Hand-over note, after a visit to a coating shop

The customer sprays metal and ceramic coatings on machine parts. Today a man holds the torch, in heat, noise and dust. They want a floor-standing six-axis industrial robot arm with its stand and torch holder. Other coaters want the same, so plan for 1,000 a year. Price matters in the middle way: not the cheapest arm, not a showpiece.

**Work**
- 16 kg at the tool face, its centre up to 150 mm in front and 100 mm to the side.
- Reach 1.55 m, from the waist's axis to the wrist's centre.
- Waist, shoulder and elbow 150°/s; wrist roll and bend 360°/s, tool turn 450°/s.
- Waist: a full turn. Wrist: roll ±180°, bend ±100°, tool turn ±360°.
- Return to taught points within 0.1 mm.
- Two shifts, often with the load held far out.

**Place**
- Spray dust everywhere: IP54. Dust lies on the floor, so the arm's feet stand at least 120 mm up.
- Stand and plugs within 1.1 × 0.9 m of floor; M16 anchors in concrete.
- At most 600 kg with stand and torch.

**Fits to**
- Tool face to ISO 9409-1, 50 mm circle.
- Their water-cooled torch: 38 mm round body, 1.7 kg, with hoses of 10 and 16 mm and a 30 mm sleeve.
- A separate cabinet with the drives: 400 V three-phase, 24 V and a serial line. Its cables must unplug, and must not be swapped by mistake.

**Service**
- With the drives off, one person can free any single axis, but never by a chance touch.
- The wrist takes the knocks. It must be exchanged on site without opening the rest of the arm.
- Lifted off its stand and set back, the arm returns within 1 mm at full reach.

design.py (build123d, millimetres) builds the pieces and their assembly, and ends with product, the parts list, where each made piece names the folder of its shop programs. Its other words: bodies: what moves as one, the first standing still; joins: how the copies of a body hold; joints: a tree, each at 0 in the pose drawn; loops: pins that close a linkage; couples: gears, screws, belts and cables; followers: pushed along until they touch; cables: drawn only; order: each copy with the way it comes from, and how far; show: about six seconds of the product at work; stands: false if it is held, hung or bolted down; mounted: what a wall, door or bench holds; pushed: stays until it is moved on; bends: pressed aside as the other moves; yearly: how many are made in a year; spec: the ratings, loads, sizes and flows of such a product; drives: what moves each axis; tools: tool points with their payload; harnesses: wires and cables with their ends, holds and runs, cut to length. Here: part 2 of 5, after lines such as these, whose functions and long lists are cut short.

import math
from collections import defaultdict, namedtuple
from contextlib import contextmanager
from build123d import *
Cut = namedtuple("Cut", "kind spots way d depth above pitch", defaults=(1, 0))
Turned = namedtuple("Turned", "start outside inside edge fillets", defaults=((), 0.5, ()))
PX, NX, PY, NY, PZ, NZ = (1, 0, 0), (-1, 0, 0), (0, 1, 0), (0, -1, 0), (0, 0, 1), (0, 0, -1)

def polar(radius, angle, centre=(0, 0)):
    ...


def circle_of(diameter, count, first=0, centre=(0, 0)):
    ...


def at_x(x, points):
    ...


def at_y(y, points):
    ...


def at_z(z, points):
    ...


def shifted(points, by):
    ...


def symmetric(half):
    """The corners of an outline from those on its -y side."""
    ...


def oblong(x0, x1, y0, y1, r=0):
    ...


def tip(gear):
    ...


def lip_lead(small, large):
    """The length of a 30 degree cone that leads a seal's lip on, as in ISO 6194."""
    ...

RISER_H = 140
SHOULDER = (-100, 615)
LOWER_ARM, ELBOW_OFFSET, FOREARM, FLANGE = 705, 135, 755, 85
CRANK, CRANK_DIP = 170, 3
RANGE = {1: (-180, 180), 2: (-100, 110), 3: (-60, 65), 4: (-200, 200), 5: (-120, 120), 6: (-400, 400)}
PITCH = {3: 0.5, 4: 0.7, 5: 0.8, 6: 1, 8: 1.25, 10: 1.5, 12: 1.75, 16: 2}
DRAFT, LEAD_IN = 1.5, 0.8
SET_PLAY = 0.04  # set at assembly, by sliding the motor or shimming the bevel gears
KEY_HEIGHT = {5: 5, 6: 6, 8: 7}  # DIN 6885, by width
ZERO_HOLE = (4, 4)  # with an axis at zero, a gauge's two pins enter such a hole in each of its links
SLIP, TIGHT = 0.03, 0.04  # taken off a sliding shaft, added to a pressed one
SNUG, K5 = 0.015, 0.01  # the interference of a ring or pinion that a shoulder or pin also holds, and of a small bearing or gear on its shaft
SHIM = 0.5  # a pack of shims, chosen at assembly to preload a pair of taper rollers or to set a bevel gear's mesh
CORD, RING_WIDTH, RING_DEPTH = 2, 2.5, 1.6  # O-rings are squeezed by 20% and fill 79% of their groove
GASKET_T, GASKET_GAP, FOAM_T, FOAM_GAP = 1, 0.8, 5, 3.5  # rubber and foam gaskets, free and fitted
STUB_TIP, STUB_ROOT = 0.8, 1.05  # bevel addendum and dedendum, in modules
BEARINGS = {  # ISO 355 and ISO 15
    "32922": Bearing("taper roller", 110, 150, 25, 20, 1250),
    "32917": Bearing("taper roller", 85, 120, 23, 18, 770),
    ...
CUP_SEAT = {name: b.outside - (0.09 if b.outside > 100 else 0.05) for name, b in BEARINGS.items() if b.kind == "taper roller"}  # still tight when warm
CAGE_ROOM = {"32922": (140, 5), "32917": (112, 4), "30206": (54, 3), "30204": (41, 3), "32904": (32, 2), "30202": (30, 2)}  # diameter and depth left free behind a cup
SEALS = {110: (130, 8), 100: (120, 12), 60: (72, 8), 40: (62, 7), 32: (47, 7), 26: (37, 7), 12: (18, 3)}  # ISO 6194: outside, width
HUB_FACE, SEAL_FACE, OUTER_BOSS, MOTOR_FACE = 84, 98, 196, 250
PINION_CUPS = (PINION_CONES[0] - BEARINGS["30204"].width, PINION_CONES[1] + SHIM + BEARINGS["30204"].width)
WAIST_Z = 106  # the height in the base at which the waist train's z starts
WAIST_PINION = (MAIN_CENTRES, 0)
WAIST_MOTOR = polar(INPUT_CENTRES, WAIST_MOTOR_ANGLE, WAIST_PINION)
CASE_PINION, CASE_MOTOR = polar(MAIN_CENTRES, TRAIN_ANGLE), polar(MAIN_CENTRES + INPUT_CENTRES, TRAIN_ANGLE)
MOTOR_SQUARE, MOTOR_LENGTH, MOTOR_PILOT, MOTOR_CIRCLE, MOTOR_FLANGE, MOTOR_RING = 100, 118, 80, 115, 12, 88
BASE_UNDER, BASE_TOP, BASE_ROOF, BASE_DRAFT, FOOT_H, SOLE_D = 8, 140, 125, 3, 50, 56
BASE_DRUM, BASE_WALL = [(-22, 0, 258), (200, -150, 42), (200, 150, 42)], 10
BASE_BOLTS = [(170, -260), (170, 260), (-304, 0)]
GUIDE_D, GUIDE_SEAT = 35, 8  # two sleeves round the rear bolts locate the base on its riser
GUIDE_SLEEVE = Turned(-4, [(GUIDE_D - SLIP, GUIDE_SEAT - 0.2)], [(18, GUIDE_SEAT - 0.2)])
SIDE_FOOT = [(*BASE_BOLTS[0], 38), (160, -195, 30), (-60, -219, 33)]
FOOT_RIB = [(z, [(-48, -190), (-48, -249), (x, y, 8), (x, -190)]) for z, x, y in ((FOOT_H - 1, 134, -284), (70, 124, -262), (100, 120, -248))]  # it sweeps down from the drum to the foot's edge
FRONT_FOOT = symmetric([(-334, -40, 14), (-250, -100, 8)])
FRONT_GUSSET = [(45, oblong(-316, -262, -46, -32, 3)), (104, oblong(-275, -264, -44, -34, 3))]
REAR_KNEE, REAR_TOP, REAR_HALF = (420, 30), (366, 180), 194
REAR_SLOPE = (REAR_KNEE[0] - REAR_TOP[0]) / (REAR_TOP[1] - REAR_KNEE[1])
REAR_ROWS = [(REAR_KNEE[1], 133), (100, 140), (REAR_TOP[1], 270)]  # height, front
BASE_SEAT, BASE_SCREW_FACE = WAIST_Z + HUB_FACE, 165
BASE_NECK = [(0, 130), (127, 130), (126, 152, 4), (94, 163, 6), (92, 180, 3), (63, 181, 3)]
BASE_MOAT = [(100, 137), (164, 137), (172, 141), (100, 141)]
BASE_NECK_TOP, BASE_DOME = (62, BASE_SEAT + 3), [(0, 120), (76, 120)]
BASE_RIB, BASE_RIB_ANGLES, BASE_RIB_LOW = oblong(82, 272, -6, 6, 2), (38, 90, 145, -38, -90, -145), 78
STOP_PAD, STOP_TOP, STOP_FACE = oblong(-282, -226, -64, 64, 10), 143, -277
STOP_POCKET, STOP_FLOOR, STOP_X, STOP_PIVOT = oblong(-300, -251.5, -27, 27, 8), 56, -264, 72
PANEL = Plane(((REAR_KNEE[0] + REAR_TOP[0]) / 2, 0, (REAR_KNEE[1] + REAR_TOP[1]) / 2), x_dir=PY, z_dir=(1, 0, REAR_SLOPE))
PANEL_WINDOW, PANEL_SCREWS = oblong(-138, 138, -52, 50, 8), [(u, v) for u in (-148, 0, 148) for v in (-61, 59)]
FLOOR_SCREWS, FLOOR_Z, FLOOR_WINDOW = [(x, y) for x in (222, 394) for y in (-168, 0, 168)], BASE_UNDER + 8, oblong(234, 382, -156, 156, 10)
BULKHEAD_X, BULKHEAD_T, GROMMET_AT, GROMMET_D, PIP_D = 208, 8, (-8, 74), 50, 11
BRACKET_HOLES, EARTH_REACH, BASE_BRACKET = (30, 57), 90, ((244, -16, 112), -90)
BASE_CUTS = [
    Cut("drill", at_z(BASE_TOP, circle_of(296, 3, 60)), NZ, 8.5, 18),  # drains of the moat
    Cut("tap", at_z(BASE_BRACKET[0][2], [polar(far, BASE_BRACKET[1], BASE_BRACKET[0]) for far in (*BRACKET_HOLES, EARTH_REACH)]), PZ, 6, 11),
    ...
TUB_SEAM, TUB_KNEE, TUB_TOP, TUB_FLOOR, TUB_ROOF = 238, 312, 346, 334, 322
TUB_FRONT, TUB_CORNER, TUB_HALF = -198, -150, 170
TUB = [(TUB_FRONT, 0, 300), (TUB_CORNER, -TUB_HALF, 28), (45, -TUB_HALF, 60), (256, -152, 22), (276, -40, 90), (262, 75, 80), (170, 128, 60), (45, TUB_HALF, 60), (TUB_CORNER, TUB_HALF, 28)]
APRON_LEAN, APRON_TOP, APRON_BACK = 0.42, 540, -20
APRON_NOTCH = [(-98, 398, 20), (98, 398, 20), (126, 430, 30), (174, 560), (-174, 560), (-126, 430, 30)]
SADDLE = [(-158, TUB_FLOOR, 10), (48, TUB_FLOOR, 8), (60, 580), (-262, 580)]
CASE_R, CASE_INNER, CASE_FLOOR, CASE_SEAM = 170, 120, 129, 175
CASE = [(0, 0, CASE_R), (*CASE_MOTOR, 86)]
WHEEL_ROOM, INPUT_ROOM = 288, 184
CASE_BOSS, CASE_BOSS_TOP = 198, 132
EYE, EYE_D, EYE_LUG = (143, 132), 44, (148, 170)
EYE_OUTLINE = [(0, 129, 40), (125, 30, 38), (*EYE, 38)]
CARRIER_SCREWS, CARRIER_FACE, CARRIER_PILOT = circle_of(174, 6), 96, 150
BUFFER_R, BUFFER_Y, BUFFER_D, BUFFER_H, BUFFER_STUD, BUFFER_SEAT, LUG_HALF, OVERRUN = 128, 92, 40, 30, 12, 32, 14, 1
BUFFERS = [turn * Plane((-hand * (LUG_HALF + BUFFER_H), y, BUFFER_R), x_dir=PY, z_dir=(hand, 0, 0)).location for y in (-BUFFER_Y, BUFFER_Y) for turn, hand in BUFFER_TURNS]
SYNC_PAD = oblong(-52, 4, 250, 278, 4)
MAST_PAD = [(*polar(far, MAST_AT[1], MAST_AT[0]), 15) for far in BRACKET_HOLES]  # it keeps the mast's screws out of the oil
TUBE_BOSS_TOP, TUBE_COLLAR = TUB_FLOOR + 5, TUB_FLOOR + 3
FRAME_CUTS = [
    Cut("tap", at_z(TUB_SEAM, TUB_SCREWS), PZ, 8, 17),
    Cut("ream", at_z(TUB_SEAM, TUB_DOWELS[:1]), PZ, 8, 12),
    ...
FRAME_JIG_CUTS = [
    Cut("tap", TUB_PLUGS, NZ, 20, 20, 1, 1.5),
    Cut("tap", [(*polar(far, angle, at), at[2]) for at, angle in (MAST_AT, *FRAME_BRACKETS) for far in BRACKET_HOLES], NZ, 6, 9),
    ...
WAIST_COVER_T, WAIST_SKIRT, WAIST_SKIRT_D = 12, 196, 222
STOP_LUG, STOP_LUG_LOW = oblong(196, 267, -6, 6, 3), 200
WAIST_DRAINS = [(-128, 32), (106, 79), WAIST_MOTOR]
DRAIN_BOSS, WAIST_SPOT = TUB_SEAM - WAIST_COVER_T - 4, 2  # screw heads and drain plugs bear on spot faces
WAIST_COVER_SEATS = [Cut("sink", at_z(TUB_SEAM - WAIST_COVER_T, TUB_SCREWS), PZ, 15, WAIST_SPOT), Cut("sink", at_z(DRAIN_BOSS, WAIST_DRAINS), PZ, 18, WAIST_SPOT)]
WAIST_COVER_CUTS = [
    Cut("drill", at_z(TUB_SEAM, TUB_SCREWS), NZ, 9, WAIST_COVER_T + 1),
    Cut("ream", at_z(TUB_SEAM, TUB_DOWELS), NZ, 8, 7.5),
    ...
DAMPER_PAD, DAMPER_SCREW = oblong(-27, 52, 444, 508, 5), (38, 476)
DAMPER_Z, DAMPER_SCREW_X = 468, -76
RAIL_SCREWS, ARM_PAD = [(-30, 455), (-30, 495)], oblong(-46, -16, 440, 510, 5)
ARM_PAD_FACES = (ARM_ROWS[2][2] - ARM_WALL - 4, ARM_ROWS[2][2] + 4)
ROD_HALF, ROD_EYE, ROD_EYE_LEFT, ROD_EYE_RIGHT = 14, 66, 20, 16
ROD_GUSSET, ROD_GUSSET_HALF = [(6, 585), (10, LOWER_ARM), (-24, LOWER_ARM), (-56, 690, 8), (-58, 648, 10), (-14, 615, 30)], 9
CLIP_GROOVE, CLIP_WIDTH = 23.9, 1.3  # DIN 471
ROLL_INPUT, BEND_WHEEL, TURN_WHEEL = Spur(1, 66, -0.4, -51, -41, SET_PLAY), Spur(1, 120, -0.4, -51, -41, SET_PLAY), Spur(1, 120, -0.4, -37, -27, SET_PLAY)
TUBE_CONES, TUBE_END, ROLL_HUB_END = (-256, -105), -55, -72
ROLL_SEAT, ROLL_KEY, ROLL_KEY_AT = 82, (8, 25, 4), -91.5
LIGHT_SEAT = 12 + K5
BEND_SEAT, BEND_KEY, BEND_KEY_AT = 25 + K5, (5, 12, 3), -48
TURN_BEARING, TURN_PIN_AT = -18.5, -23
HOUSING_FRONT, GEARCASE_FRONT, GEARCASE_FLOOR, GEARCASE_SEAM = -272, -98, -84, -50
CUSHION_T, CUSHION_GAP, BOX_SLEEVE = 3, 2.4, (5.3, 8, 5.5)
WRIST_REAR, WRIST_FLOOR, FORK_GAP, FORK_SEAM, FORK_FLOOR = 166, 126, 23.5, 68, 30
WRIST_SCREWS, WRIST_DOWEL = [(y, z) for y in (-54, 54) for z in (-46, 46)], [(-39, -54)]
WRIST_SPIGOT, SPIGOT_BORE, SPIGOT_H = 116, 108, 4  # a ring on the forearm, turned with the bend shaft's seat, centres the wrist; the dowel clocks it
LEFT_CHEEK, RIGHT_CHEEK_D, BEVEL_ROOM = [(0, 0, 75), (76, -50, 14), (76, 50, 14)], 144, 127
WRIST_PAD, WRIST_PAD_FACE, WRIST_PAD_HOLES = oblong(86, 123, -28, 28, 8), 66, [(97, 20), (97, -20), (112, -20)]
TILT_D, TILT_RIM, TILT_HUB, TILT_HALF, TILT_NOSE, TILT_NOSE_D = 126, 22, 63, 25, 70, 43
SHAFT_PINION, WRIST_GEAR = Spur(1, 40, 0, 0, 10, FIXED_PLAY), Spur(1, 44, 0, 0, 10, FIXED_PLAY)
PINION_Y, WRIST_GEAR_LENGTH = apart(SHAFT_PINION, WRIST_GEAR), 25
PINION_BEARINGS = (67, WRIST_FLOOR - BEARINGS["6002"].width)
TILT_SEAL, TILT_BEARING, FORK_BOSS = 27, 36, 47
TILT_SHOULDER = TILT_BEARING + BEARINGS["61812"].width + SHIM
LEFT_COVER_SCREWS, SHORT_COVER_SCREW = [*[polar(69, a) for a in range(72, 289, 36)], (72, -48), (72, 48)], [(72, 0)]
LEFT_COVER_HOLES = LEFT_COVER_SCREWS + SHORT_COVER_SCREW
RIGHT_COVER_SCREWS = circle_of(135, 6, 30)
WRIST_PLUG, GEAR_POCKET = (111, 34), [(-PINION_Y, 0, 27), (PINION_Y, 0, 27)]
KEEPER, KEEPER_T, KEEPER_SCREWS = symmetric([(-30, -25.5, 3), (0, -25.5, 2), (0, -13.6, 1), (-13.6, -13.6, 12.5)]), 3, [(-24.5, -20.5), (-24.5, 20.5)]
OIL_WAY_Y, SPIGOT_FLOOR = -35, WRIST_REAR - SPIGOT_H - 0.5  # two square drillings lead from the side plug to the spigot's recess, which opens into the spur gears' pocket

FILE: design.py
WRIST_HOUSING_CUTS = [
    *[cut for hand, way in ((-1, PY), (1, NY)) for cut in (
        Cut("bore", [(0, hand * FORK_BOSS, 0)], way, 78 - SNUG, FORK_BOSS - TILT_BEARING),
        Cut("bore", [(0, hand * TILT_BEARING, 0)], way, 72, TILT_BEARING - FORK_GAP + 1.5),
    )],
    Cut("tap", at_y(-FORK_SEAM, LEFT_COVER_SCREWS), PY, 4, 10),
    Cut("tap", at_y(-FORK_SEAM, SHORT_COVER_SCREW), PY, 4, 7),  # it stops short of the bevel pinion's bearing
    Cut("tap", at_y(-WRIST_PAD_FACE, WRIST_PAD_HOLES), PY, 5, 8),
    Cut("tap", at_y(FORK_SEAM, RIGHT_COVER_SCREWS), NY, 4, 10),
    Cut("bore", [(WRIST_FLOOR, hand * PINION_Y, 0) for hand in (-1, 1)], NX, 32 - SNUG, WRIST_FLOOR - PINION_BEARINGS[0]),
    Cut("sink", [(PINION_BEARINGS[0], hand * PINION_Y, 0) for hand in (-1, 1)], NX, 28.5, 7),
    Cut("bore", [(WRIST_FLOOR, 0, 0)], NX, 28 - SNUG, 15),
    Cut("sink", [(WRIST_FLOOR - 15, 0, 0)], NX, 22, 1),
    Cut("tap", at_x(WRIST_REAR, WRIST_SCREWS), NX, 8, 17),
    Cut("ream", at_x(WRIST_REAR, WRIST_DOWEL), NX, 6, 8),
    Cut("bore", [(WRIST_REAR, 0, 0)], NX, WRIST_SPIGOT, WRIST_REAR - SPIGOT_FLOOR),
    Cut("drill", [(SPIGOT_FLOOR, OIL_WAY_Y, WRIST_PLUG[1])], NX, 8, SPIGOT_FLOOR - WRIST_PLUG[0] + 3),
    Cut("sink", at_y(-FORK_SEAM - 2, [WRIST_PLUG]), PY, 15, 2),
    Cut("tap", at_y(-FORK_SEAM, [WRIST_PLUG]), PY, 10, 11, 1, 1),
]
WRIST_JIG_CUTS = [
    Cut("drill", at_y(11 - FORK_SEAM, [WRIST_PLUG]), PY, 5, FORK_SEAM - 11 + OIL_WAY_Y),
    Cut("ream", [(0, 40, -RIGHT_CHEEK_D / 2 - 0.5)], PZ, *ZERO_HOLE),
]
WRIST_COVER_TOP, WRIST_COVER_SEAT = 80, 74
LEFT_COVER_CUTS = [
    Cut("drill", at_z(WRIST_COVER_TOP, LEFT_COVER_HOLES), NZ, 4.5, 13),
    Cut("sink", at_z(WRIST_COVER_TOP, LEFT_COVER_HOLES), NZ, 14, WRIST_COVER_TOP - WRIST_COVER_SEAT),
    Cut("tap", [(0, 0, 86)], NZ, 20, 17, 1, 1.5),
]
LEFT_COVER_BOSS = [(0, 78), (46, 78), (40, 85, 2), (22, 85), (21, 86), (0, 86)]
RIGHT_COVER = Turned(FORK_SEAM, [(RIGHT_CHEEK_D - 2, WRIST_COVER_SEAT), (124, 79, 96), (80, 95, 76)], [(64, 90), (0, 95)], 1)
RIGHT_COVER_CUTS = [Cut("drill", at_z(WRIST_COVER_SEAT, RIGHT_COVER_SCREWS), NZ, 4.5, 7)]
# The bend bevel wheel sits on the left of the tilt body; both mitres go in through the trunnion's larger seat on the right
TILT_ANGLES, TILT_DOWEL_ANGLE, BEND_CIRCLE, BEND_PILOT, TRUNNION_CIRCLE, TRUNNION_PILOT = (65, 90, 115, 245, 270, 295), 35, 49, 38, 52, 44
BEND_SCREWS, TRUNNION_SCREWS = [[polar(d / 2, angle) for angle in TILT_ANGLES] for d in (BEND_CIRCLE, TRUNNION_CIRCLE)]
BEND_DOWEL, TRUNNION_DOWEL = [[polar(d / 2, TILT_DOWEL_ANGLE)] for d in (BEND_CIRCLE, TRUNNION_CIRCLE)]
TILT_BORE, MITRE_ROOM, MITRE_ROOM_STEP = 37, 44.5, 15
FLANGE_CONES = (28, 61)
FLANGE_CUPS = (FLANGE_CONES[0] + BEARINGS["30202"].width, FLANGE_CONES[1] - BEARINGS["32904"].width)
NECK_D, NECK_START, NECK_END, NECK_FILLET = 20 + K5, 43, TILT_NOSE + 2, 2
CONE_SETBACK = 0.75  # from a cup's back to its cone's small end, as in the 30202
# The spacer between the two cones sets their preload, and lets the mitre's nut draw up solid
FLANGE_SPACER = Turned(FLANGE_CUPS[0] - CONE_SETBACK, [(21, FLANGE_CUPS[0]), (24, FLANGE_CUPS[1] + CONE_SETBACK)], [(15.2, NECK_START - 1.5), (20.2, FLANGE_CUPS[1] + CONE_SETBACK)], 0.3)
# A hardened sleeve bridges the neck's fillet: it is the front cone's shoulder and the seal's track, and the neck stays tough
FLANGE_TRACK, TRACK_TIP = 26, 23.5
FLANGE_SLEEVE = Turned(FLANGE_CONES[1], [(TRACK_TIP, FLANGE_CONES[1] + lip_lead(TRACK_TIP, FLANGE_TRACK), FLANGE_TRACK), (FLANGE_TRACK, NECK_END)], [(20 - SNUG, NECK_END - NECK_FILLET), (20 - SNUG, NECK_END, 20 + 2 * NECK_FILLET)], 0)
TILT_PLUG, TOOL_CIRCLE = 65, 50
TILT_PLUG_WAY = at_y(0, [polar(1, 180 - TILT_PLUG)])[0]
TILT_BODY_CUTS = [
    *[cut for hand, pilot, screw, holes, dowel in ((-1, BEND_PILOT, 5, BEND_SCREWS, BEND_DOWEL), (1, TRUNNION_PILOT, 4, TRUNNION_SCREWS, TRUNNION_DOWEL)) for cut in (
        Cut("bore", [(0, hand * TILT_HALF, 0)], (0, -hand, 0), pilot, TILT_HALF + 3 * hand),
        Cut("tap", at_y(hand * TILT_HALF, holes), (0, -hand, 0), screw, 12.2),
        Cut("ream", at_y(hand * TILT_HALF, [(x, -hand * z) for x, z in dowel]), (0, -hand, 0), 4, 5),
    )],
    Cut("sink", [(TILT_D / 2, 0, 0)], NX, TILT_BORE + 3, 4),
    Cut("bore", [(TILT_D / 2 - 4, 0, 0)], NX, TILT_BORE, TILT_D / 2 - 4 + FLANGE_CONES[0]),
    Cut("groove", [(7 - k * MITRE_ROOM_STEP, 0, 0) for k in (0, 1)], NX, MITRE_ROOM, MITRE_ROOM_STEP, 0),
    Cut("bore", [(-FLANGE_CONES[0], 0, 0)], NX, CUP_SEAT["30202"], FLANGE_CUPS[0] - FLANGE_CONES[0]),
    Cut("bore", [(-TILT_NOSE, 0, 0)], PX, CUP_SEAT["32904"], TILT_NOSE - FLANGE_CUPS[1]),
    Cut("sink", [(-FLANGE_CUPS[1], 0, 0)], PX, *CAGE_ROOM["32904"]),
    Cut("sink", [(-FLANGE_CUPS[1], 0, 0)], PX, CAGE_ROOM["30202"][0], 11),
    Cut("sink", [(-TILT_D / 2, 0, -TOOL_CIRCLE / 2)], PX, 6, 12),  # with axis 6 at zero, a pin through the flange's pin hole enters it
    Cut("sink", [tuple(Vector(TILT_PLUG_WAY) * TILT_D / 2)], tuple(-Vector(TILT_PLUG_WAY)), 20, 4),
    Cut("tap", [tuple(Vector(TILT_PLUG_WAY) * (TILT_D / 2 - 4))], tuple(-Vector(TILT_PLUG_WAY)), 10, 10, 1, 1),
    Cut("drill", [tuple(Vector(TILT_PLUG_WAY) * (TILT_D / 2 - 14))], tuple(-Vector(TILT_PLUG_WAY)), 5, 32),
]
TILT_HOLE_WAY = Vector(at_y(0, [polar(1, 180 - TILT_PLUG / 2)])[0])
TILT_JIG_CUTS = [Cut("tap", [tuple(TILT_HOLE_WAY * TILT_D / 2 + (0, y, 0)) for y in (-11, 11)], tuple(-TILT_HOLE_WAY), 6, 8)]  # they hold the zero gauge of axis 5
# Wrist gears and shafts: z runs outward from the wrist's centre
WHEEL_WEB, WHEEL_BACK, BEND_SCREW_SEAT, TRUNNION_END, TURN_HUB_END, MITRE_SEAT, MITRE_BACK = 54, 62, 59.5, 49, 66, 14, 23.5
CROSS_CONES, BEARING_SEAT = (MITRE_BACK + SHIM, TRUNNION_END), 15 + K5
# The flange's mitre and the turn bevel wheel are pressed onto the bearings' ground seat, keyed, and drawn up by a lock nut
GEAR_BORE, GEAR_KEY, MITRE_KEY_AT, TURN_KEY_AT = 15 - SNUG, (5, 10, 3), 22, 57
CROSS_THREAD, FLANGE_THREAD = (12, 1, TURN_HUB_END + 9, TURN_HUB_END - 0.5), (12, 1, MITRE_SEAT - 8.5, MITRE_SEAT + 0.5)
CROSS_CUPS = (CROSS_CONES[0] + BEARINGS["30202"].width, CROSS_CONES[1] - BEARINGS["30202"].width)
TRUNNION = Turned(TILT_HALF - 2, [(TRUNNION_PILOT - SLIP, TILT_HALF), (60, TILT_SHOULDER), (66, TRUNNION_END)], [(CUP_SEAT["30202"], CROSS_CUPS[0]), (CAGE_ROOM["30202"][0], CROSS_CUPS[1]), (CUP_SEAT["30202"], TRUNNION_END)])
TRUNNION_CUTS = [Cut("drill", at_z(TILT_HALF, TRUNNION_SCREWS), PZ, 4.3, TRUNNION_END - TILT_HALF + 1), Cut("ream", at_z(TILT_HALF, TRUNNION_DOWEL), PZ, 4, 6)]
BEND_BEVEL_CUTS = [Cut("drill", at_z(TILT_HALF, BEND_SCREWS), PZ, 5.5, BEND_SCREW_SEAT - TILT_HALF + 1), Cut("ream", at_z(TILT_HALF, BEND_DOWEL), PZ, 4, 6)]
# A lock nut draws shim, bearings, spacers and the keyed gear up against each bevel pinion's shoulder, whatever the shim's thickness
WRIST_GEAR_BLANK = Turned(0, [(tip(WRIST_GEAR), WRIST_GEAR.end), (26, WRIST_GEAR_LENGTH)], [(15, WRIST_GEAR_LENGTH)])
PINION_SPACER = Turned(PINION_BEARINGS[0] + BEARINGS["3002"].width, [(19, PINION_BEARINGS[1])], [(15.2, PINION_BEARINGS[1])], 0.3)
TURN_PLANE = WRIST_FLOOR + KEEPER_T + 1
PINION_NUT = TURN_PLANE + WRIST_GEAR_LENGTH
BEND_PLANE = PINION_NUT - WRIST_GEAR.end
GEAR_SPACER = Turned(WRIST_FLOOR, [(20, TURN_PLANE)], [(15.2, TURN_PLANE)], 0.3)
PINION_THREAD, PINION_KEY, PINION_KEY_AT = (12, 1, PINION_NUT + 9, PINION_NUT - 1.5), (5, 18, 3), TURN_PLANE + 10.5
PINION_STEM = Turned(PINION_BEARINGS[0] - SHIM, [(BEARING_SEAT, PINION_NUT - 3), (PINION_THREAD[0], PINION_THREAD[2])])
BEND_PINION_BLANK = Turned(0, [(tip(SHAFT_PINION), SHAFT_PINION.end), (34, WRIST_REAR - BEND_PLANE)], [(25, WRIST_REAR - BEND_PLANE)])
TURN_PINION_BLANK, TURN_PINION_PIN = Turned(-11, [(16, -9), (20, 0), (tip(SHAFT_PINION), SHAFT_PINION.end)], [(12, SHAFT_PINION.end)]), -4.5
TOOL_SCREWS, TOOL_DOWEL = circle_of(TOOL_CIRCLE, 4, 45), [polar(TOOL_CIRCLE / 2, 0)]  # ISO 9409-1
TOOL_FLANGE = Turned(FLANGE_THREAD[2], [(FLANGE_THREAD[0], MITRE_SEAT + 2), (BEARING_SEAT, NECK_START), (NECK_D, NECK_END), (38, FLANGE - 8), (63, FLANGE)], [(0, FLANGE - 5), (31.5, FLANGE)], fillets=[(NECK_START, 1.5), (NECK_END, NECK_FILLET)])
TOOL_FLANGE_CUTS = [Cut("tap", at_z(FLANGE, TOOL_SCREWS), NZ, 6, 10), Cut("ream", at_z(FLANGE, TOOL_DOWEL), NZ, 6, 9)]

# ---- Forearm tube and the shafts inside it
TUBE_FRONT, TUBE_FLANGE_T = WRIST_REAR - FOREARM, 11
TUBE_CONE = [(51, TUBE_FRONT + TUBE_FLANGE_T - 1), (51, -548, 2), (48, -546), (66, -280, 4), (76, -279, 1), (76, HOUSING_FRONT - 2)]
TUBE_JOURNALS = Turned(HOUSING_FRONT - 2, [(100, TUBE_CONES[0]), (85, TUBE_CONES[1] - 1), (ROLL_SEAT + TIGHT, ROLL_HUB_END - 5), (80, TUBE_END)], (), 0.8)
TUBE_THREAD = (80, 2, TUBE_END, ROLL_HUB_END - 2)
TUBE_SPIGOT = Turned(TUBE_FRONT - SPIGOT_H, [(WRIST_SPIGOT - SLIP, TUBE_FRONT + 1)], [(SPIGOT_BORE, TUBE_FRONT + 1)])
TUBE_CORE = [(22, TUBE_FRONT + 27), (40, -546, 8), (56, -296, 8), (33, -280, 8), (33, -116, 6), (22, -104)]
FOREARM_TUBE_CUTS = [
    Cut("drill", at_z(TUBE_FRONT, WRIST_SCREWS), PZ, 9, TUBE_FLANGE_T + 1),
    Cut("ream", at_z(TUBE_FRONT, WRIST_DOWEL), PZ, 6, 7),
    Cut("ream", [(65, 0, HOUSING_FRONT - 22)], NX, *ZERO_HOLE),
]
# Behind each of the bend shaft's bearings a seal keeps the oil out of the hollow tube
TUBE_BEARING, TUBE_SEAL_END, BEND_TRACK, BEND_SHOULDER = BEARINGS["6205"].width, 26, 32, 29
TUBE_SEATS = [cut for z, hand in ((TUBE_FRONT, 1), (TUBE_END, -1)) for cut in (
    Cut("bore", [(0, 0, z)], (0, 0, hand), 52 - SNUG, TUBE_BEARING),
    Cut("bore", [(0, 0, z + hand * TUBE_BEARING)], (0, 0, hand), SEALS[BEND_TRACK][0], TUBE_SEAL_END - TUBE_BEARING),
)]
BEND_FRONT = BEND_PLANE - FOREARM
BEND_ENDS, BEND_SHOULDERS = (BEND_FRONT - 3.5, BEND_WHEEL.end + 3.5), (TUBE_FRONT + TUBE_BEARING, TUBE_END - TUBE_BEARING)
BEND_SEAL = BEND_ENDS[1] - SEALS[12][1] - 0.5  # a seal between the two shafts keeps the elbow's oil from the wrist's
BEND_LEAD, BEND_GROOVES = lip_lead(BEND_SHOULDER, BEND_TRACK), (BEND_FRONT - CLIP_WIDTH, BEND_WHEEL.end)
BEND_SHAFT = Turned(BEND_ENDS[0], [
    (BEND_SEAT, BEND_SHOULDERS[0]), (BEND_SHOULDER, BEND_SHOULDERS[0] + BEND_LEAD, BEND_TRACK), (BEND_TRACK, TUBE_FRONT + TUBE_SEAL_END + 3),
    (33, TUBE_END - TUBE_SEAL_END - 3),
    (BEND_TRACK, BEND_SHOULDERS[1] - BEND_LEAD), (BEND_TRACK, BEND_SHOULDERS[1], BEND_SHOULDER), (BEND_SEAT, BEND_ENDS[1]),
], [(14, BEND_SEAL), (SEALS[12][0], BEND_ENDS[1])])
BEND_KEYS = (BEND_KEY_AT, BEND_FRONT + 9)
TURN_ENDS, TURN_TIP = (WRIST_FLOOR - 15 - FOREARM, TURN_BEARING + 8), 10.5
TURN_LEAD = lip_lead(TURN_TIP, 12)
TURN_SHAFT = Turned(TURN_ENDS[0], [(TURN_TIP, TURN_ENDS[0] + TURN_LEAD, 12), (12, TURN_ENDS[0] + 8), (LIGHT_SEAT, TURN_ENDS[1] - TURN_LEAD), (LIGHT_SEAT, TURN_ENDS[1], TURN_TIP)])
TURN_PINS = (TURN_PIN_AT, TURN_PLANE + TURN_PINION_PIN - FOREARM)

# ---- Bent strips: thickness, width, straight lengths and the bends between them; the inside radius is one thickness
Strip = namedtuple("Strip", "t width legs bends")
CABLE_BRACKET = Strip(3, 18, (62, 54), (90,))
BRACKET_REACH = CABLE_BRACKET.legs[0] + 2 * CABLE_BRACKET.t
CABLE_BRACKET_HOLES = [(BRACKET_REACH - far, 0, 6.6) for far in BRACKET_HOLES]
CABLE_MAST = CABLE_BRACKET._replace(width=30, legs=(CABLE_BRACKET.legs[0], 140))  # it holds the harness high over the waist, for a long twist
TIE_HEIGHT, MAST_TIE = 38, 129
TIE_SLOTS = [oblong(-4, 4, z - 1.6, z + 1.6, 1) for z in (TIE_HEIGHT - 7, TIE_HEIGHT + 7)]
MAST_SLOTS = [oblong(y - 1.6, y + 1.6, MAST_TIE - 5, MAST_TIE + 5, 1) for y in (-7, 7)]
CABLE_RAIL, RAIL_TOP = Strip(4, 18, (116, 88, 170), (40, -40)), 548
CABLE_RAIL_CUTS = [Cut("tap", [(RAIL_TOP - z, 0, 0) for _, z in RAIL_SCREWS], PZ, 4, 6)]

# ---- Riser
PAD_T, PLATE_T, RISER_HOLE = 8, 20, 320
FLOOR_PLATE = symmetric([(232, -400, 6), (-148, -400, 6), (-440, -122, 6)])
TOP_PLATE = symmetric([(210, -306, 6), (-120, -294, 6), (-364, -62, 6)])
ANCHORS = [(x, hand * y) for x, y in ((195, 362), (-110, 362), (-402, 86)) for hand in (-1, 1)]
LEVEL_PAD = oblong(-37, 37, -37, 37, 4)
SOLE_SPOT = 1  # the top plate is spot-faced for the three soles after welding
WEB_H, POST, POST_WALL = RISER_H + SOLE_SPOT - PAD_T - 2 * PLATE_T, 60, 5
WEB_Y, WEB_T = 276, 8
WEB_SLANT = 310
RISER_WEB = Strip(WEB_T, WEB_H, (240, WEB_SLANT, 2 * (WEB_Y - 2 * WEB_T - WEB_SLANT * math.sqrt(0.5)), WEB_SLANT, 240), (45, 45, 45, 45))
REAR_WEB = oblong(POST / 2 + BASE_BOLTS[0][1], BASE_BOLTS[1][1] - POST / 2, 0, WEB_H)
TOP_PLATE_CUTS = [Cut("tap", at_z(PLATE_T, BASE_BOLTS), NZ, 16, PLATE_T + 4), Cut("drill", at_z(PLATE_T, circle_of(380, 3, 60)), NZ, 6.6, PLATE_T + 1)]  # it is screwed down through the small holes
TOP_PLATE_SEATS = [Cut("sink", at_z(PLATE_T, BASE_BOLTS), NZ, SOLE_D + 4, SOLE_SPOT), Cut("bore", at_z(PLATE_T - SOLE_SPOT, BASE_BOLTS[:2]), NZ, GUIDE_D, -GUIDE_SLEEVE.start)]

# ---- Waist stop and the dampers of axis 3
STOP_PIN = Turned(-12, [(20, 140)], (), 1)
STOP_PIN_CUTS = [Cut("ream", [(10, 0, 0)], NX, 10.05, 21)]
SHEET_T = 4
STOP_PLATE = oblong(-31.5, 31.5, STOP_FLOOR + 0.3 - STOP_PIVOT, STOP_TOP - 1 - STOP_PIVOT, 2)
PIVOT_SHOULDER = 40  # ISO 7379; its end stands in a reamed hole, so that a knock doesn't bend the thread
BOOT_FLANGE, BOOT_T = [(6, -48, 13), (4, 0, 24), (6, 48, 13), (4, 0, 24)], 8
BOOT_FOLDS = [(20, 18.5, 0, 17), (11, 16.5, 15, 26), (3, 15, 24, 36)]  # half length, radius, bottom, top
DAMPER_HALF, DAMPER_OUT = 15, 77
DAMPER = symmetric([(-146, -46, 14), (-98, -DAMPER_OUT, 10), (-61, -DAMPER_OUT, 3), (-61, -68), (-88.2, -68, 10), (-103.6, -51, 10), (-105.2, 0)])
DAMPER_CUTS = [Cut("drill", [(DAMPER_SCREW_X, hand * DAMPER_OUT, 0)], (0, -hand, 0), 12.2, 10) for hand in (-1, 1)]
# Just past the upper end of axis 3 the rod's nose beds in a damper on the back of the lower arm; at the lower end the rod lies between its cheeks
NOSE = shifted(ROD_GUSSET[-2:], polar(CRANK, RANGE[3][0] - OVERRUN / 2 - CRANK_DIP))  # its tip and its root, as they meet the damper
ROD_DAMPER_SEAT, ROD_DAMPER_TAB, ROD_DAMPER_BACK, CHANNEL_FLOOR = ARM_PAD_FACES[1], ARM_PAD_FACES[1] + 9, 61, 46
ROD_DAMPER, DAMPER_TAB, DAMPER_CHANNEL = oblong(-24, 24, 439, 509, 3), oblong(20, 51, 462, 490, 6), oblong(-ROD_HALF - 2, ROD_HALF + 2, 430, 520)
DAMPER_PLUG, DAMPER_TONGUE = oblong(-16.5, 16.5, 440.5, 508, 3), oblong(-16, 16, 500, 544, 3)
NOSE_BED, BED_HALF = [NOSE[0], NOSE[1][:2], (90, NOSE[1][1]), (90, 550), (NOSE[0][0], 550)], ROD_GUSSET_HALF + 2

ROD_DAMPER_CUTS = [Cut("drill", at_z(ROD_DAMPER_TAB, [DAMPER_SCREW]), NZ, 12.2, 10)]

# ---- Connection boxes of the main motors
MOTOR_BOX, MOTOR_BOX_H, MOTOR_LID_T = [(0, 0, 57), (64, -23, 36), (64, 23, 36)], 28, 4
MOTOR_LID_SCREWS, MOTOR_BOX_SCREWS = [(-36, -36), (-36, 36), (46, -50), (46, 50), (94, 0)], [(x, y) for x in (-18, 18) for y in (-36, 36)]
GLANDS, RESOLVER_D, RESOLVER_H, SOCKET_X = symmetric([(68, -40), (81, -14.5)]), 54, 24, 4
MOTOR_BOX_CUTS = [
    Cut("tap", at_z(MOTOR_BOX_H, MOTOR_LID_SCREWS), NZ, 4, 10),
    Cut("drill", at_z(0, MOTOR_BOX_SCREWS), PZ, 5.5, 7),
    Cut("sink", [(0, 0, 0)], PZ, RESOLVER_D + 1, 7),
    Cut("tap", at_z(0, GLANDS), PZ, 20, 9, 1, 1.5),
]
MOTOR_LID_CUTS = [Cut("drill", at_z(0, MOTOR_LID_SCREWS), PZ, 4.5, MOTOR_LID_T + 1)]

# ---- Connector plate, base cover and boards
CONNECTOR_PLATE = oblong(-158, 158, -70, 68, 6)
# The power and the signal connector: size 16 B housings with high hoods, EN 175301-801
SOCKETS, SOCKET_CUTOUT, SOCKET_H, HOOD_H = [(-108, 0), (-50, 0)], oblong(-17.5, 17.5, -41, 41, 2), 28, 76
SOCKET_SCREWS = [(u, v) for u in (-16, 16) for v in (-51.5, 51.5)]
SOCKET_FLANGE, SOCKET_LENGTH, INSERT_LENGTH = 113, 93.5, 80
LATCHES, HOOD_PEG = (-22, 22), 24
HOOD_ENTRY, HOOD_GLAND = HOOD_H - 24, (40, 56, 72)  # the gland's height, then how far its foot, shoulder and mouth lie from the hood's middle
# The power insert is a frame of four modules: three carry the phases of two motors each, the last only the brakes' 24 V
POWER_MODULES, MODULE_POLES, SIGNAL_POLES = 4, 6, 40
POWER_POLES = POWER_MODULES * MODULE_POLES
BOARD_T, STANDOFF_H, BOARD_INSET = 1.6, 10, 5
BRAKE_BOARD, BRAKE_BOARD_AT = (144, 60), (60, 17)
# A brake lifts only while its own button and the seventh are both held; all lie sunk in the guard's slot
BUTTON_ROW, BUTTON_PITCH = 14, 18
BUTTONS, BUTTON_HOLE, LAMP, LAMP_HOLE = [(BUTTON_PITCH * (k - 3), BUTTON_ROW) for k in range(7)], 12, (-11, -22), 5
GUARD, GUARD_SLOT, GUARD_T, GUARD_SCREWS = oblong(-80, 80, -17, 17, 6), oblong(-63, 63, -9, 9, 8), 8, [(-72, 0), (72, 0)]
GUARD_AT, PANEL_EARTH = (BRAKE_BOARD_AT[0], BRAKE_BOARD_AT[1] + BUTTON_ROW), (-12, -34)
MEASURING_BOARD, MEASURING_BOARD_AT = (160, 90), (334, 0)
BATTERY_AT = (66, -32)  # behind the connector plate
BATTERY_SCREWS = [(-36, 0), (36, 0)]
BASE_COVER = oblong(212, 405, -179, 179, 8)

MOTOR_AMPS = {1: 4.6, 2: 4.6, 3: 4.6, 4: 1.5, 5: 1.5, 6: 1.5}
BRAKE_AMPS = {1: 0.6, 2: 0.6, 3: 0.6, 4: 0.3, 5: 0.3, 6: 0.3}
BRAKE_INLET, BRAKE_OUTLET = ["+24VB", "RELEASE", "GND", None], [*[f"BRAKE{n}" for n in BRAKE_AMPS], *["GND"] * 6]
SIGNAL_INLET, BATTERY_PINS = ["+24V", "LINE_A", "PTC0", "GND", "LINE_B", "PTC6"], ["BATTERY", "GND"]
RESOLVER_PLUGS = ("J2", "J3", "J5")  # two resolvers each, with their screens


def resolver_pins(n):
    return ["EXCITE", "GND", f"SIN{n}", "MID", f"COS{n}", "MID", f"PTC{n - 1}", f"PTC{n}", "PE", "PE"]


def board_holes(size):
    return [(i * (size[0] / 2 - BOARD_INSET), j * (size[1] / 2 - BOARD_INSET)) for i in (-1, 0, 1) for j in (-1, 1)]


CONNECTOR_PLATE_CUTS = [
    Cut("ream", at_z(SHEET_T, shifted([LAMP], BRAKE_BOARD_AT)), NZ, LAMP_HOLE, SHEET_T + 1),
    Cut("tap", [p for at in SOCKETS for p in at_z(0, shifted(SOCKET_SCREWS, at))], PZ, 4, SHEET_T + 2),
    Cut("tap", at_z(0, shifted(board_holes(BRAKE_BOARD), BRAKE_BOARD_AT) + shifted(BATTERY_SCREWS, BATTERY_AT)), PZ, 3, SHEET_T + 1),
    Cut("tap", at_z(0, shifted(GUARD_SCREWS, GUARD_AT)), PZ, 4, SHEET_T + 2),
    Cut("tap", at_z(0, [PANEL_EARTH]), PZ, 5, SHEET_T + 2),
]
BASE_COVER_CUTS = [Cut("tap", at_z(0, shifted([p[::-1] for p in board_holes(MEASURING_BOARD)], MEASURING_BOARD_AT)), PZ, 3, SHEET_T + 1)]

# ---- Torch and its holder: z runs out of the tool flange
STEM_D, STEM_START, STEM_LEGS, STEM_BEND, STEM_R = 12, 60, (46, 110), 13, 40
ADAPTER = Turned(-4, [(31.5 - SLIP, 0), (63, 8), (38, 36), (28, 70), (26, 84, 19), (19, 100)], [(0, STEM_START), (STEM_D - TIGHT, 100)])
BAR_Z, STEM_PIN_Z, HOSE_BAR = 44, 66, Turned(-60, [(10 + TIGHT, 76)], (), 1.5)
ADAPTER_CUTS = [Cut("drill", at_z(0, TOOL_SCREWS), PZ, 6.6, 9), Cut("ream", at_z(0, TOOL_DOWEL), PZ, 6, 9), Cut("ream", [(14, 0, BAR_Z)], NX, 10, 29)]
TORCH_D, TORCH_DIP = 38, 21
TORCH_RING = Turned(-14, [(54, 14)], [(TORCH_D + 0.1, 14)], 1)
RING_SEAT = 23
RING_WAY = (-math.cos(math.radians(TORCH_DIP - STEM_BEND)), 0, -math.sin(math.radians(TORCH_DIP - STEM_BEND)))
TORCH_RING_CUTS = [Cut("sink", [tuple(Vector(RING_WAY) * (RING_SEAT + 5))], tuple(-Vector(RING_WAY)), STEM_D + 0.2, 5), Cut("tap", [(27, 0, 0)], NX, 6, 10)]
TORCH = [(0, -80), (15, -80), (17, -76), (17, -30), (TORCH_D / 2, -28), (TORCH_D / 2, 62), (22, 64), (22, 72), (20, 74), (20, 118), (16, 124), (15, 146), (9, 165), (4, 165), (4, 150), (0, 150)]

# ---- Bought parts
OIL_PLUGS = {20: (25, 4, 14, 10, 1.5), 10: (14, 3, 8, 5, 1)}  # DIN 908: head, its height, thread length, key, pitch
LOCK_NUTS = {12: (21, 7.6, 1, 18), 50: (68, 12.9, 1.5, 62), 80: (105, 16.5, 2, 98)}  # GUK, with a nylon locking ring: outside, width, pitch, face
WASHERS = {16: (17, 30, 3), 12: (13, 24, 2.5)}  # ISO 7089
LARGE_WASHERS = {5: (5.3, 15, 2), 6: (6.4, 17, 3), 8: (8.4, 21, 4)}  # DIN 7349
TOOTHED_WASHERS = {5: (5.3, 10, 0.6), 6: (6.4, 11, 0.7)}  # DIN 6797 A, pressed flat
WIDE_WASHER, BONDED_SEAL = (10.5, 40, 4), (8.7, 14, 1)  # for M10 and M8
SHIMS = {85: (105, SHIM), 20: (28, SHIM), 15: (21, CROSS_CUPS[1] - CROSS_CUPS[0] + 2 * CONE_SETBACK)}  # DIN 988: outside, height of the pack
MESH_SHIMS = {15: 21, 60: 66}  # bore: outside
SLEEVES = {5: BOX_SLEEVE, 6: (6.3, 10, 7), 8: (8.3, 12, 8)}  # they take a screw's force past rubber, and set its squeeze
GLAND_SIZES = {20: (24, 22, 11), 25: (29, 28, 11)}  # across flats, height, bore
GLAND_THREAD, CAP_WIDTH = 5, 8
HOSE_CLIPS, CLIP_WALL, CLIP_TAB, CLIP_REACH = {30: (20, 8), 16: (15, 6), 10: (15, 6)}, 3, 2, 9  # DIN 3016, by hose: width and screw


# ---- Modelling helpers


def outline(corners):
    """A face through (x, y, radius) corners."""
    points, edges, ends = [Vector(c[0], c[1]) for c in corners], [], []
    for k, (p, c) in enumerate(zip(points, corners)):
        if len(c) < 3 or not c[2]:
            ends.append((p, p))
            continue
        a, b = (points[k - 1] - p).normalized(), (points[(k + 1) % len(points)] - p).normalized()
        half = math.acos(a.dot(b)) / 2
        back = c[2] / math.tan(half)
        ends.append((p + a * back, p + b * back))
        edges.append(Edge.make_three_point_arc(p + a * back, p + (a + b).normalized() * (c[2] / math.sin(half) - c[2]), p + b * back))
    edges += [Edge.make_line(ends[k - 1][1], ends[k][0]) for k in range(len(ends)) if (ends[k - 1][1] - ends[k][0]).length > 1e-6]
    return upward(edges)


def belt(circles):
    """The face that a band encloses round (x, y, radius) circles, given anticlockwise."""
    ways = [math.degrees(math.atan2(b[1] - a[1], b[0] - a[0]) - math.acos((a[2] - b[2]) / math.dist(a[:2], b[:2]))) for a, b in zip(circles, [*circles[1:], circles[0]])]
    edges = []
    for k, c in enumerate(circles):
        after, turn = circles[(k + 1) % len(circles)], (ways[k] - ways[k - 1]) % 360
        edges.append(Edge.make_three_point_arc(*[polar(c[2], ways[k] - turn * f, c) for f in (1, 0.5, 0)]))
        edges.append(Edge.make_line(polar(c[2], ways[k], c), polar(after[2], ways[k], after)))
    return upward(edges)


def disc(diameter, centre=(0, 0)):
    return upward([Edge.make_circle(diameter / 2, Plane((centre[0], centre[1], 0)))])


def upward(edges):
    face = Face(Wire(edges))
    return face if face.normal_at().Z > 0 else -face


def pad(sketch, start, end, draft=0, edge=0, plane=Plane.XY, stock=0):
    """A sketch extruded between two levels of a plane, with draft and its far edge rounded; stock runs on from its foot."""
    face = sketch if isinstance(sketch, Face) else outline(sketch)
    if stock:
        face, start = upward(face.outer_wire().offset_2d(stock * math.tan(math.radians(draft))).edges()), start - math.copysign(stock, end - start)
    face = plane.offset(start) * face
    way = plane.z_dir * math.copysign(1, end - start)
    with BuildPart() as part:
        extrude(face if end > start else -face, abs(end - start), dir=way, taper=draft)
        if edge:
            fillet(part.faces().sort_by(Axis((0, 0, 0), way))[-1].edges(), edge)
    return part.solid()


def blend(sections, edge=0, plane=Plane.XY, ruled=True):
    """A loft through (level, corners) sections, with its last edge rounded."""
    with BuildPart() as part:
        loft([plane.offset(level) * outline(corners) for level, corners in sections], ruled=ruled)
        if edge:
            fillet(part.faces().sort_by(Axis((0, 0, 0), plane.z_dir))[-1].edges(), edge)
    return part.solid()


def side(sketch, start, end, draft=0, edge=0):
    """A pad drawn in x and z, that runs toward -y."""
    return pad(sketch, start, end, draft, edge, Plane.XZ)


def other(solid):
    return solid.mirror(Plane.XZ)


def both(*solids):
    return [copy for solid in solids for copy in (solid, other(solid))]


def half_section(points):
    """(radius, z) corners as a face to revolve."""
    return Plane.XZ * outline(points)


def round_solid(points, at=(0, 0, 0), way=PZ):
    return Plane(at, z_dir=way) * Solid.revolve(half_section(points), 360, Axis.Z)


def contour(turned):
    """The (radius, z) corners of a turned piece, every outside edge chamfered."""
    def line(steps):
        points, z = [], turned.start
        for d, to, *cone in steps:
            points += [(d / 2, z), ((cone[0] if cone else d) / 2, to)]
            z = to
        return points

    loop = line(turned.outside) + line(turned.inside or [(0, turned.outside[-1][1])])[::-1]
    loop = [Vector(p) for k, p in enumerate(loop) if p != loop[k - 1]]
    points = []
    for k, p in enumerate(loop):
        a, b = p - loop[k - 1], loop[(k + 1) % len(loop)] - p
        size = min(turned.edge, 0.4 * a.length, 0.4 * b.length)
        sharp = p.X > 0 and size > 0.15 and a.normalized().cross(b.normalized()).Z > 0.9
        radius = [r for z, r in turned.fillets if z == p.Y and a.cross(b).Z < 0]
        points += [(q.X, q.Y, *radius) for q in ([p - a.normalized() * size, p + b.normalized() * size] if sharp else [p])]
    return points


def drilled_depth(cut):
    return cut.depth + {"tap": 2 * (cut.pitch or PITCH.get(cut.d, 0)), "ream": 1}.get(cut.kind, 0)


def cutters(cuts):
    """The metal that a list of holes and seats takes away."""
    solids = []
    for cut in cuts:
        r = cut.d / 2
        if cut.kind == "slot":
            run = Vector(cut.spots[1]) - Vector(cut.spots[0])
            solids.append(pad(belt([(0, 0, r), (run.length, 0, r)]), -cut.above, cut.depth, plane=Plane(cut.spots[0], x_dir=run, z_dir=cut.way)))
            continue
        wall = [(r, -cut.above), (r, cut.depth)]
        if cut.kind == "bore":
            wall = [(r + LEAD_IN, -cut.above), (r + LEAD_IN, 0), (r, LEAD_IN), (r, cut.depth)]
        if cut.kind in ("tap", "ream"):
            core = r - ((cut.pitch or PITCH[cut.d]) / 2 if cut.kind == "tap" else 0.04)
            wall += [(core, cut.depth), (core, drilled_depth(cut))]
        tool = round_solid(oblong(r - RING_WIDTH / 2, r + RING_WIDTH / 2, -cut.above, cut.depth) if cut.kind == "ring" else [(0, -cut.above), *wall, (0, wall[-1][1])])
        solids += [Plane(spot, z_dir=cut.way) * tool for spot in cut.spots]
    return solids


def half_tooth(radius, pitch_radius, thickness, pressure):
    """Half the angle that an involute tooth takes at a radius."""
    angle = math.radians(pressure)
    roll = math.acos(min(1, pitch_radius * math.cos(angle) / radius))
    return math.degrees(thickness / 2 / pitch_radius + math.tan(angle) - angle - math.tan(roll) + roll)


def spur_flank(gear, count=3):
    """The root's radius, and the (radius, half the tooth's angle) of some points from the involute's foot to just over the tip."""
    r = gear.module * gear.teeth / 2
    thickness = gear.module * (math.pi / 2 + 2 * gear.shift * math.tan(math.radians(20))) - gear.play / 2
    root, top = r - gear.module * (1.25 - gear.shift), tip(gear) / 2 + 0.05 * gear.module
    foot = max(root, r * math.cos(math.radians(20)))
    return root, [(q, half_tooth(q, r, thickness, 20)) for q in (foot + (top - foot) * k / (count - 1) for k in range(count))]


def spur_gaps(gear):
    """The gaps between the teeth; a tooth stands on +x."""
    root, flank = spur_flank(gear)
    foot, top, step, edges = flank[0][0], flank[-1][0], 360 / gear.teeth, []
    for k in range(gear.teeth):
        for hand in (-1, 1):
            edges.append(Edge.make_three_point_arc(*[polar(q, k * step + hand * a) for q, a in flank]))
            if foot > root:
                edges.append(Edge.make_line(*[polar(q, k * step + hand * flank[0][1]) for q in (root, foot)]))
        edges.append(Edge.make_line(polar(top, k * step - flank[2][1]), polar(top, k * step + flank[2][1])))
        edges.append(Edge.make_line(polar(root, k * step + flank[0][1]), polar(root, (k + 1) * step - flank[0][1])))
    ring = Face(Wire([Edge.make_circle(top + 1)]), [Wire(edges)])
    return Solid.extrude(Pos(0, 0, gear.start) * ring, (0, 0, gear.end - gear.start))


def bevel_point(gear, height, toe=False):
    """(radius, z) at a height, in modules, above the pitch cone, at the heel or the toe."""
    r, z = gear.module * gear.teeth / 2, gear.module * gear.mate / 2
    length = math.hypot(r, z)
    size, lift = 1 - toe * gear.face / length, height * gear.module / length
    return size * (r + lift * z), size * (z - lift * r)


def bevel_rim(gear):
    """The corners of a bevel blank's toothed rim: toe, heel, and under the heel."""
    return [bevel_point(gear, STUB_TIP, True), bevel_point(gear, STUB_TIP), bevel_point(gear, -STUB_ROOT - 0.25)]


def bevel_flank(gear, height):
    """The point at the heel on the +y flank of the gap that lies on +x."""
    back = gear.module * gear.teeth / 2 * math.hypot(gear.teeth, gear.mate) / gear.mate
    q = back + height * gear.module
    gap = math.degrees(math.pi * gear.module / 2 / back) - half_tooth(q, back, (math.pi * gear.module - SET_PLAY) / 2, gear.pressure)
    up, across = polar(q, gap)
    r, z = bevel_point(gear, (up - back) / gear.module)
    return Vector(r, across, z)


def bevel_gaps(gear):
    """The gaps between bevel teeth; a gap lies on +x."""
    flank = [bevel_flank(gear, h) for h in (-STUB_ROOT, -0.6, -0.2, 0.2, 0.6, STUB_TIP + 0.15)]
    facing = [Vector(p.X, -p.Y, p.Z) for p in flank]
    sizes = (1 - (gear.face + 3) / (gear.module * math.hypot(gear.teeth, gear.mate) / 2), 1.02)
    r, z = bevel_point(gear, 1.5)
    lines = [(flank[0], facing[0]), (flank[-1], Vector(r, 0, z)), (facing[-1], Vector(r, 0, z))]
    wires = [Wire([*[Edge.make_spline([p * s for p in row]) for row in (flank, facing)], *[Edge.make_line(a * s, b * s) for a, b in lines]]) for s in sizes]
    gap = Solid.make_loft(wires, ruled=True)
    return [Rot(0, 0, 360 * k / gear.teeth) * gap for k in range(gear.teeth)]


def hexagon(across_flats):
    return outline(circle_of(across_flats / math.cos(math.pi / 6), 6))


def key_seat(key, shaft, middle):
    """DIN 6885 seat for a (width, length, depth) key, on the +x side of a shaft."""
    width, length, depth = key
    return pad(belt([(0, middle + hand * (length - width) / 2, width / 2) for hand in (-1, 1)]), shaft / 2 - depth, shaft / 2 + 1, plane=Plane.YZ)


def keyway_top(key, bore):
    return bore / 2 + KEY_HEIGHT[key[0]] - key[2] + 0.3


def keyway(key, bore, start, end):
    return pad(oblong(0, keyway_top(key, bore), -key[0] / 2, key[0] / 2), start, end)


# ---- Base, frame and lower arm


def rear_box(inset, bottom):
    rows = [(bottom, REAR_ROWS[0][1] - 3), *REAR_ROWS[:-1], (REAR_TOP[1] - inset, REAR_ROWS[-1][1])]
    back = lambda z: REAR_KNEE[0] - inset - (z - REAR_KNEE[1]) * (REAR_SLOPE if z > REAR_KNEE[1] else 0.05)
    half = lambda z: REAR_HALF - inset - z * math.tan(math.radians(BASE_DRAFT))
    return blend([(z, oblong(front + 2 * inset * (z < BASE_TOP), back(z), -half(z), half(z), 18 - inset)) for z, front in rows])


def base_hollow():
    """The room under the base, less its ribs and bosses."""
    with BuildPart() as room:
        add([pad(belt([(x, y, r - BASE_WALL) for x, y, r in BASE_DRUM]), BASE_UNDER - 10, BASE_ROOF, BASE_DRAFT, 6), rear_box(BASE_WALL, BASE_UNDER - 10)])
        bosses = [Rot(0, 0, angle) * pad(BASE_RIB, BASE_ROOF + 3, BASE_RIB_LOW, DRAFT) for angle in BASE_RIB_ANGLES]
        (x, y, shelf), ledge, half = BASE_BRACKET[0], FLOOR_Z + FOAM_GAP, REAR_HALF + BASE_WALL
        bosses += [pad(outline(oblong(-half, half, ledge, REAR_TOP[1])).cut(disc(GROMMET_D, GROMMET_AT)).face(), BULKHEAD_X, BULKHEAD_X + BULKHEAD_T, plane=Plane.YZ)]
        bosses += [pad(outline(oblong(BULKHEAD_X, REAR_KNEE[0], -half, half)).cut(outline(FLOOR_WINDOW)).face(), ledge, ledge + BASE_WALL)]
        bosses += [pad(oblong(BULKHEAD_X, x + 12, y - EARTH_REACH - 12, y + 4, 5), shelf, shelf + BASE_WALL - 1)]
        bosses += [pad(disc(PIP_D, at), ledge, FLOOR_Z, DRAFT) for at in FLOOR_SCREWS]
        add([*bosses, pad(STOP_PAD, BASE_ROOF + 3, FOOT_H - 6, DRAFT, 3)], mode=Mode.SUBTRACT)
    return room.part


def base_casting(stock=0):
    with BuildPart() as base:
        add(pad(belt(BASE_DRUM), BASE_UNDER, BASE_TOP, BASE_DRAFT, 9))
        add(rear_box(0, BASE_UNDER))
        add(both(pad(belt(SIDE_FOOT), BASE_UNDER, FOOT_H, BASE_DRAFT, 4)))
        add(both(blend(FOOT_RIB, 3, ruled=False), blend(FRONT_GUSSET)))
        add([pad(FRONT_FOOT, BASE_UNDER, FOOT_H, BASE_DRAFT, 4), pad(STOP_PAD, FOOT_H - 10, STOP_TOP, DRAFT, 2)])
        add([pad(disc(SOLE_D, at), BASE_UNDER, -stock, 5) for at in BASE_BOLTS])
        revolve(half_section(BASE_MOAT), mode=Mode.SUBTRACT)
        revolve(half_section([*BASE_NECK, (BASE_NECK_TOP[0], BASE_NECK_TOP[1] + stock), (0, BASE_NECK_TOP[1] + stock)]))
        add(base_hollow(), mode=Mode.SUBTRACT)
        revolve(half_section([*BASE_DOME, (62, BASE_SCREW_FACE - 2, 5), (28, BASE_SCREW_FACE - 2), (27, BASE_SEAT + 10), (0, BASE_SEAT + 10)]), mode=Mode.SUBTRACT)
        add(pad(STOP_POCKET, STOP_FLOOR, STOP_TOP + 1), mode=Mode.SUBTRACT)
        add(pad(oblong(STOP_POCKET[0][0], STOP_FACE, -32, 32), STOP_FLOOR, STOP_TOP + 1), mode=Mode.SUBTRACT)
        add(pad(PANEL_WINDOW, -BASE_WALL - 3, 3, plane=PANEL), mode=Mode.SUBTRACT)
        add([pad(disc(PIP_D, at), -1, FOAM_GAP, DRAFT, plane=PANEL) for at in PANEL_SCREWS])
    return base.part


def make_base():
    with BuildPart() as base:
        add(base_casting())
        add(cutters(BASE_CUTS), mode=Mode.SUBTRACT)
    return base.part


def apron():
    """The front of the frame, which leans forward and rises in two horns to the gear cases."""
    def plan(z):
        lean = (z - TUB_KNEE) * APRON_LEAN
        return z, symmetric([(TUB_FRONT - lean, 0, TUB[0][2]), (TUB_CORNER - lean, 1 - TUB_HALF, TUB[1][2]), (APRON_BACK, 1 - TUB_HALF)])

    with BuildPart() as front:
        add(blend([plan(TUB_KNEE - 10), plan(APRON_TOP)]))
        add(pad(APRON_NOTCH, -320, 0, plane=Plane.YZ), mode=Mode.SUBTRACT)
    return front.part


def motor_pad(centre, angle):
    half = MOTOR_SQUARE / 2 + 4
    return Pos(*centre) * Rot(0, 0, angle) * outline(oblong(-half, half, -half, half, 14))


def frame_casting(stock=0):
    pinion, motor = shifted([CASE_PINION, CASE_MOTOR], SHOULDER)
    with BuildPart() as frame:
        add([pad(TUB, TUB_SEAM - stock, TUB_TOP, 0, 7), apron()])
        add(side(SADDLE, -CASE_INNER - 2, CASE_INNER + 2), mode=Mode.SUBTRACT)
        add(both(side(belt(shifted(CASE, SHOULDER)), CASE_INNER + 26, CASE_INNER, 0, 20), side(belt(shifted(CASE, SHOULDER)), CASE_INNER + 26, CASE_SEAM + stock, 1.1)))
        add(both(side(disc(CASE_BOSS, SHOULDER), CASE_INNER + 2, SEAL_FACE, DRAFT, 2), side(disc(68, pinion), CASE_INNER + 2, 105, 6, 4)))
        add(both(side(belt(shifted(EYE_OUTLINE, SHOULDER)), *EYE_LUG, DRAFT, 5), side(SYNC_PAD, TUB_HALF - 4, CASE_SEAM, 4, 2)))
        add([pad(motor_pad(WAIST_MOTOR, 0), TUB_TOP - 10, WAIST_Z + MOTOR_FACE + stock), pad(disc(62, shifted([WAIST_PINION], (0, 2))[0]), TUB_TOP - 2, TUB_TOP + 9, 4, 3)])
        add([pad(disc(82), TUB_FLOOR - 2, TUBE_BOSS_TOP, 4, 2), other(side(disc(CASE_BOSS - 6, SHOULDER), SEAL_FACE + 2, CARRIER_FACE - stock, DRAFT))])
        add(pad(belt(MAST_PAD), TUB_FLOOR - 2, TUB_TOP, 4, 2))
        seat = BUFFER_D / 2 + 1
        add(both(*[place * pad(oblong(BUFFER_Y - CASE_INNER - 22, seat, -seat, seat, 6), -BUFFER_SEAT, 0) for place in BUFFERS[:2]]))
        add(both(*[side(disc(d, at), CASE_SEAM + 5, CASE_FLOOR, DRAFT, 3) for d, at in ((WHEEL_ROOM + 2, SHOULDER), (INPUT_ROOM, pinion), (44, motor))]), mode=Mode.SUBTRACT)
        add(both(side(disc(CASE_BOSS, SHOULDER), CASE_FLOOR - 2, CASE_BOSS_TOP + stock)))
        add([pad(disc(d, at), TUB_SEAM - 5, roof, 1, 4) for d, at, roof in ((WHEEL_ROOM + 2, (0, 0), TUB_ROOF), (INPUT_ROOM + 2, WAIST_PINION, TUB_ROOF + 8), (76, WAIST_MOTOR, TUB_ROOF + 4))], mode=Mode.SUBTRACT)
        add([pad(disc(142), TUB_FLOOR - 2, WAIST_Z + OUTER_BOSS, DRAFT), pad(disc(68, WAIST_PINION), TUB_FLOOR, WAIST_Z + PINION_CUPS[1] - 13, DRAFT)])
        add(side(disc(EYE_D, shifted([EYE], SHOULDER)[0]), -CASE_SEAM, CASE_SEAM), mode=Mode.SUBTRACT)
    return frame.part


def make_frame():
    with BuildPart() as frame:
        add(frame_casting())
        add(cutters(FRAME_CUTS + FRAME_JIG_CUTS), mode=Mode.SUBTRACT)
    return frame.part


def waist_cover_casting(stock=0):
    under = TUB_SEAM - WAIST_COVER_T
    with BuildPart() as cover:
        add(pad(TUB, TUB_SEAM, under, 3, 2, stock=stock))
        add([pad(disc(WAIST_SKIRT_D), under + 1, WAIST_SKIRT, 2, 3), pad(disc(68, WAIST_PINION), under + 1, 212, 6, 4), pad(STOP_LUG, under + 1, STOP_LUG_LOW, DRAFT)])
        add([pad(disc(30, at), under + 1, DRAIN_BOSS, 6) for at in WAIST_DRAINS])
        add([pad(disc(20, at), TUB_SEAM + 4, TUB_SEAM - 6, 6) for at in WAIST_DRAINS], mode=Mode.SUBTRACT)
        add([pad(disc(125), WAIST_SKIRT - 1, TUB_SEAM + 4, DRAFT), pad(disc(138), WAIST_SKIRT - 1, WAIST_SKIRT + 3, 10)], mode=Mode.SUBTRACT)
    return cover.part


def make_waist_cover():
    with BuildPart() as cover:
        add(waist_cover_casting())
        add(cutters(WAIST_COVER_CUTS + WAIST_COVER_SEATS), mode=Mode.SUBTRACT)
    return cover.part
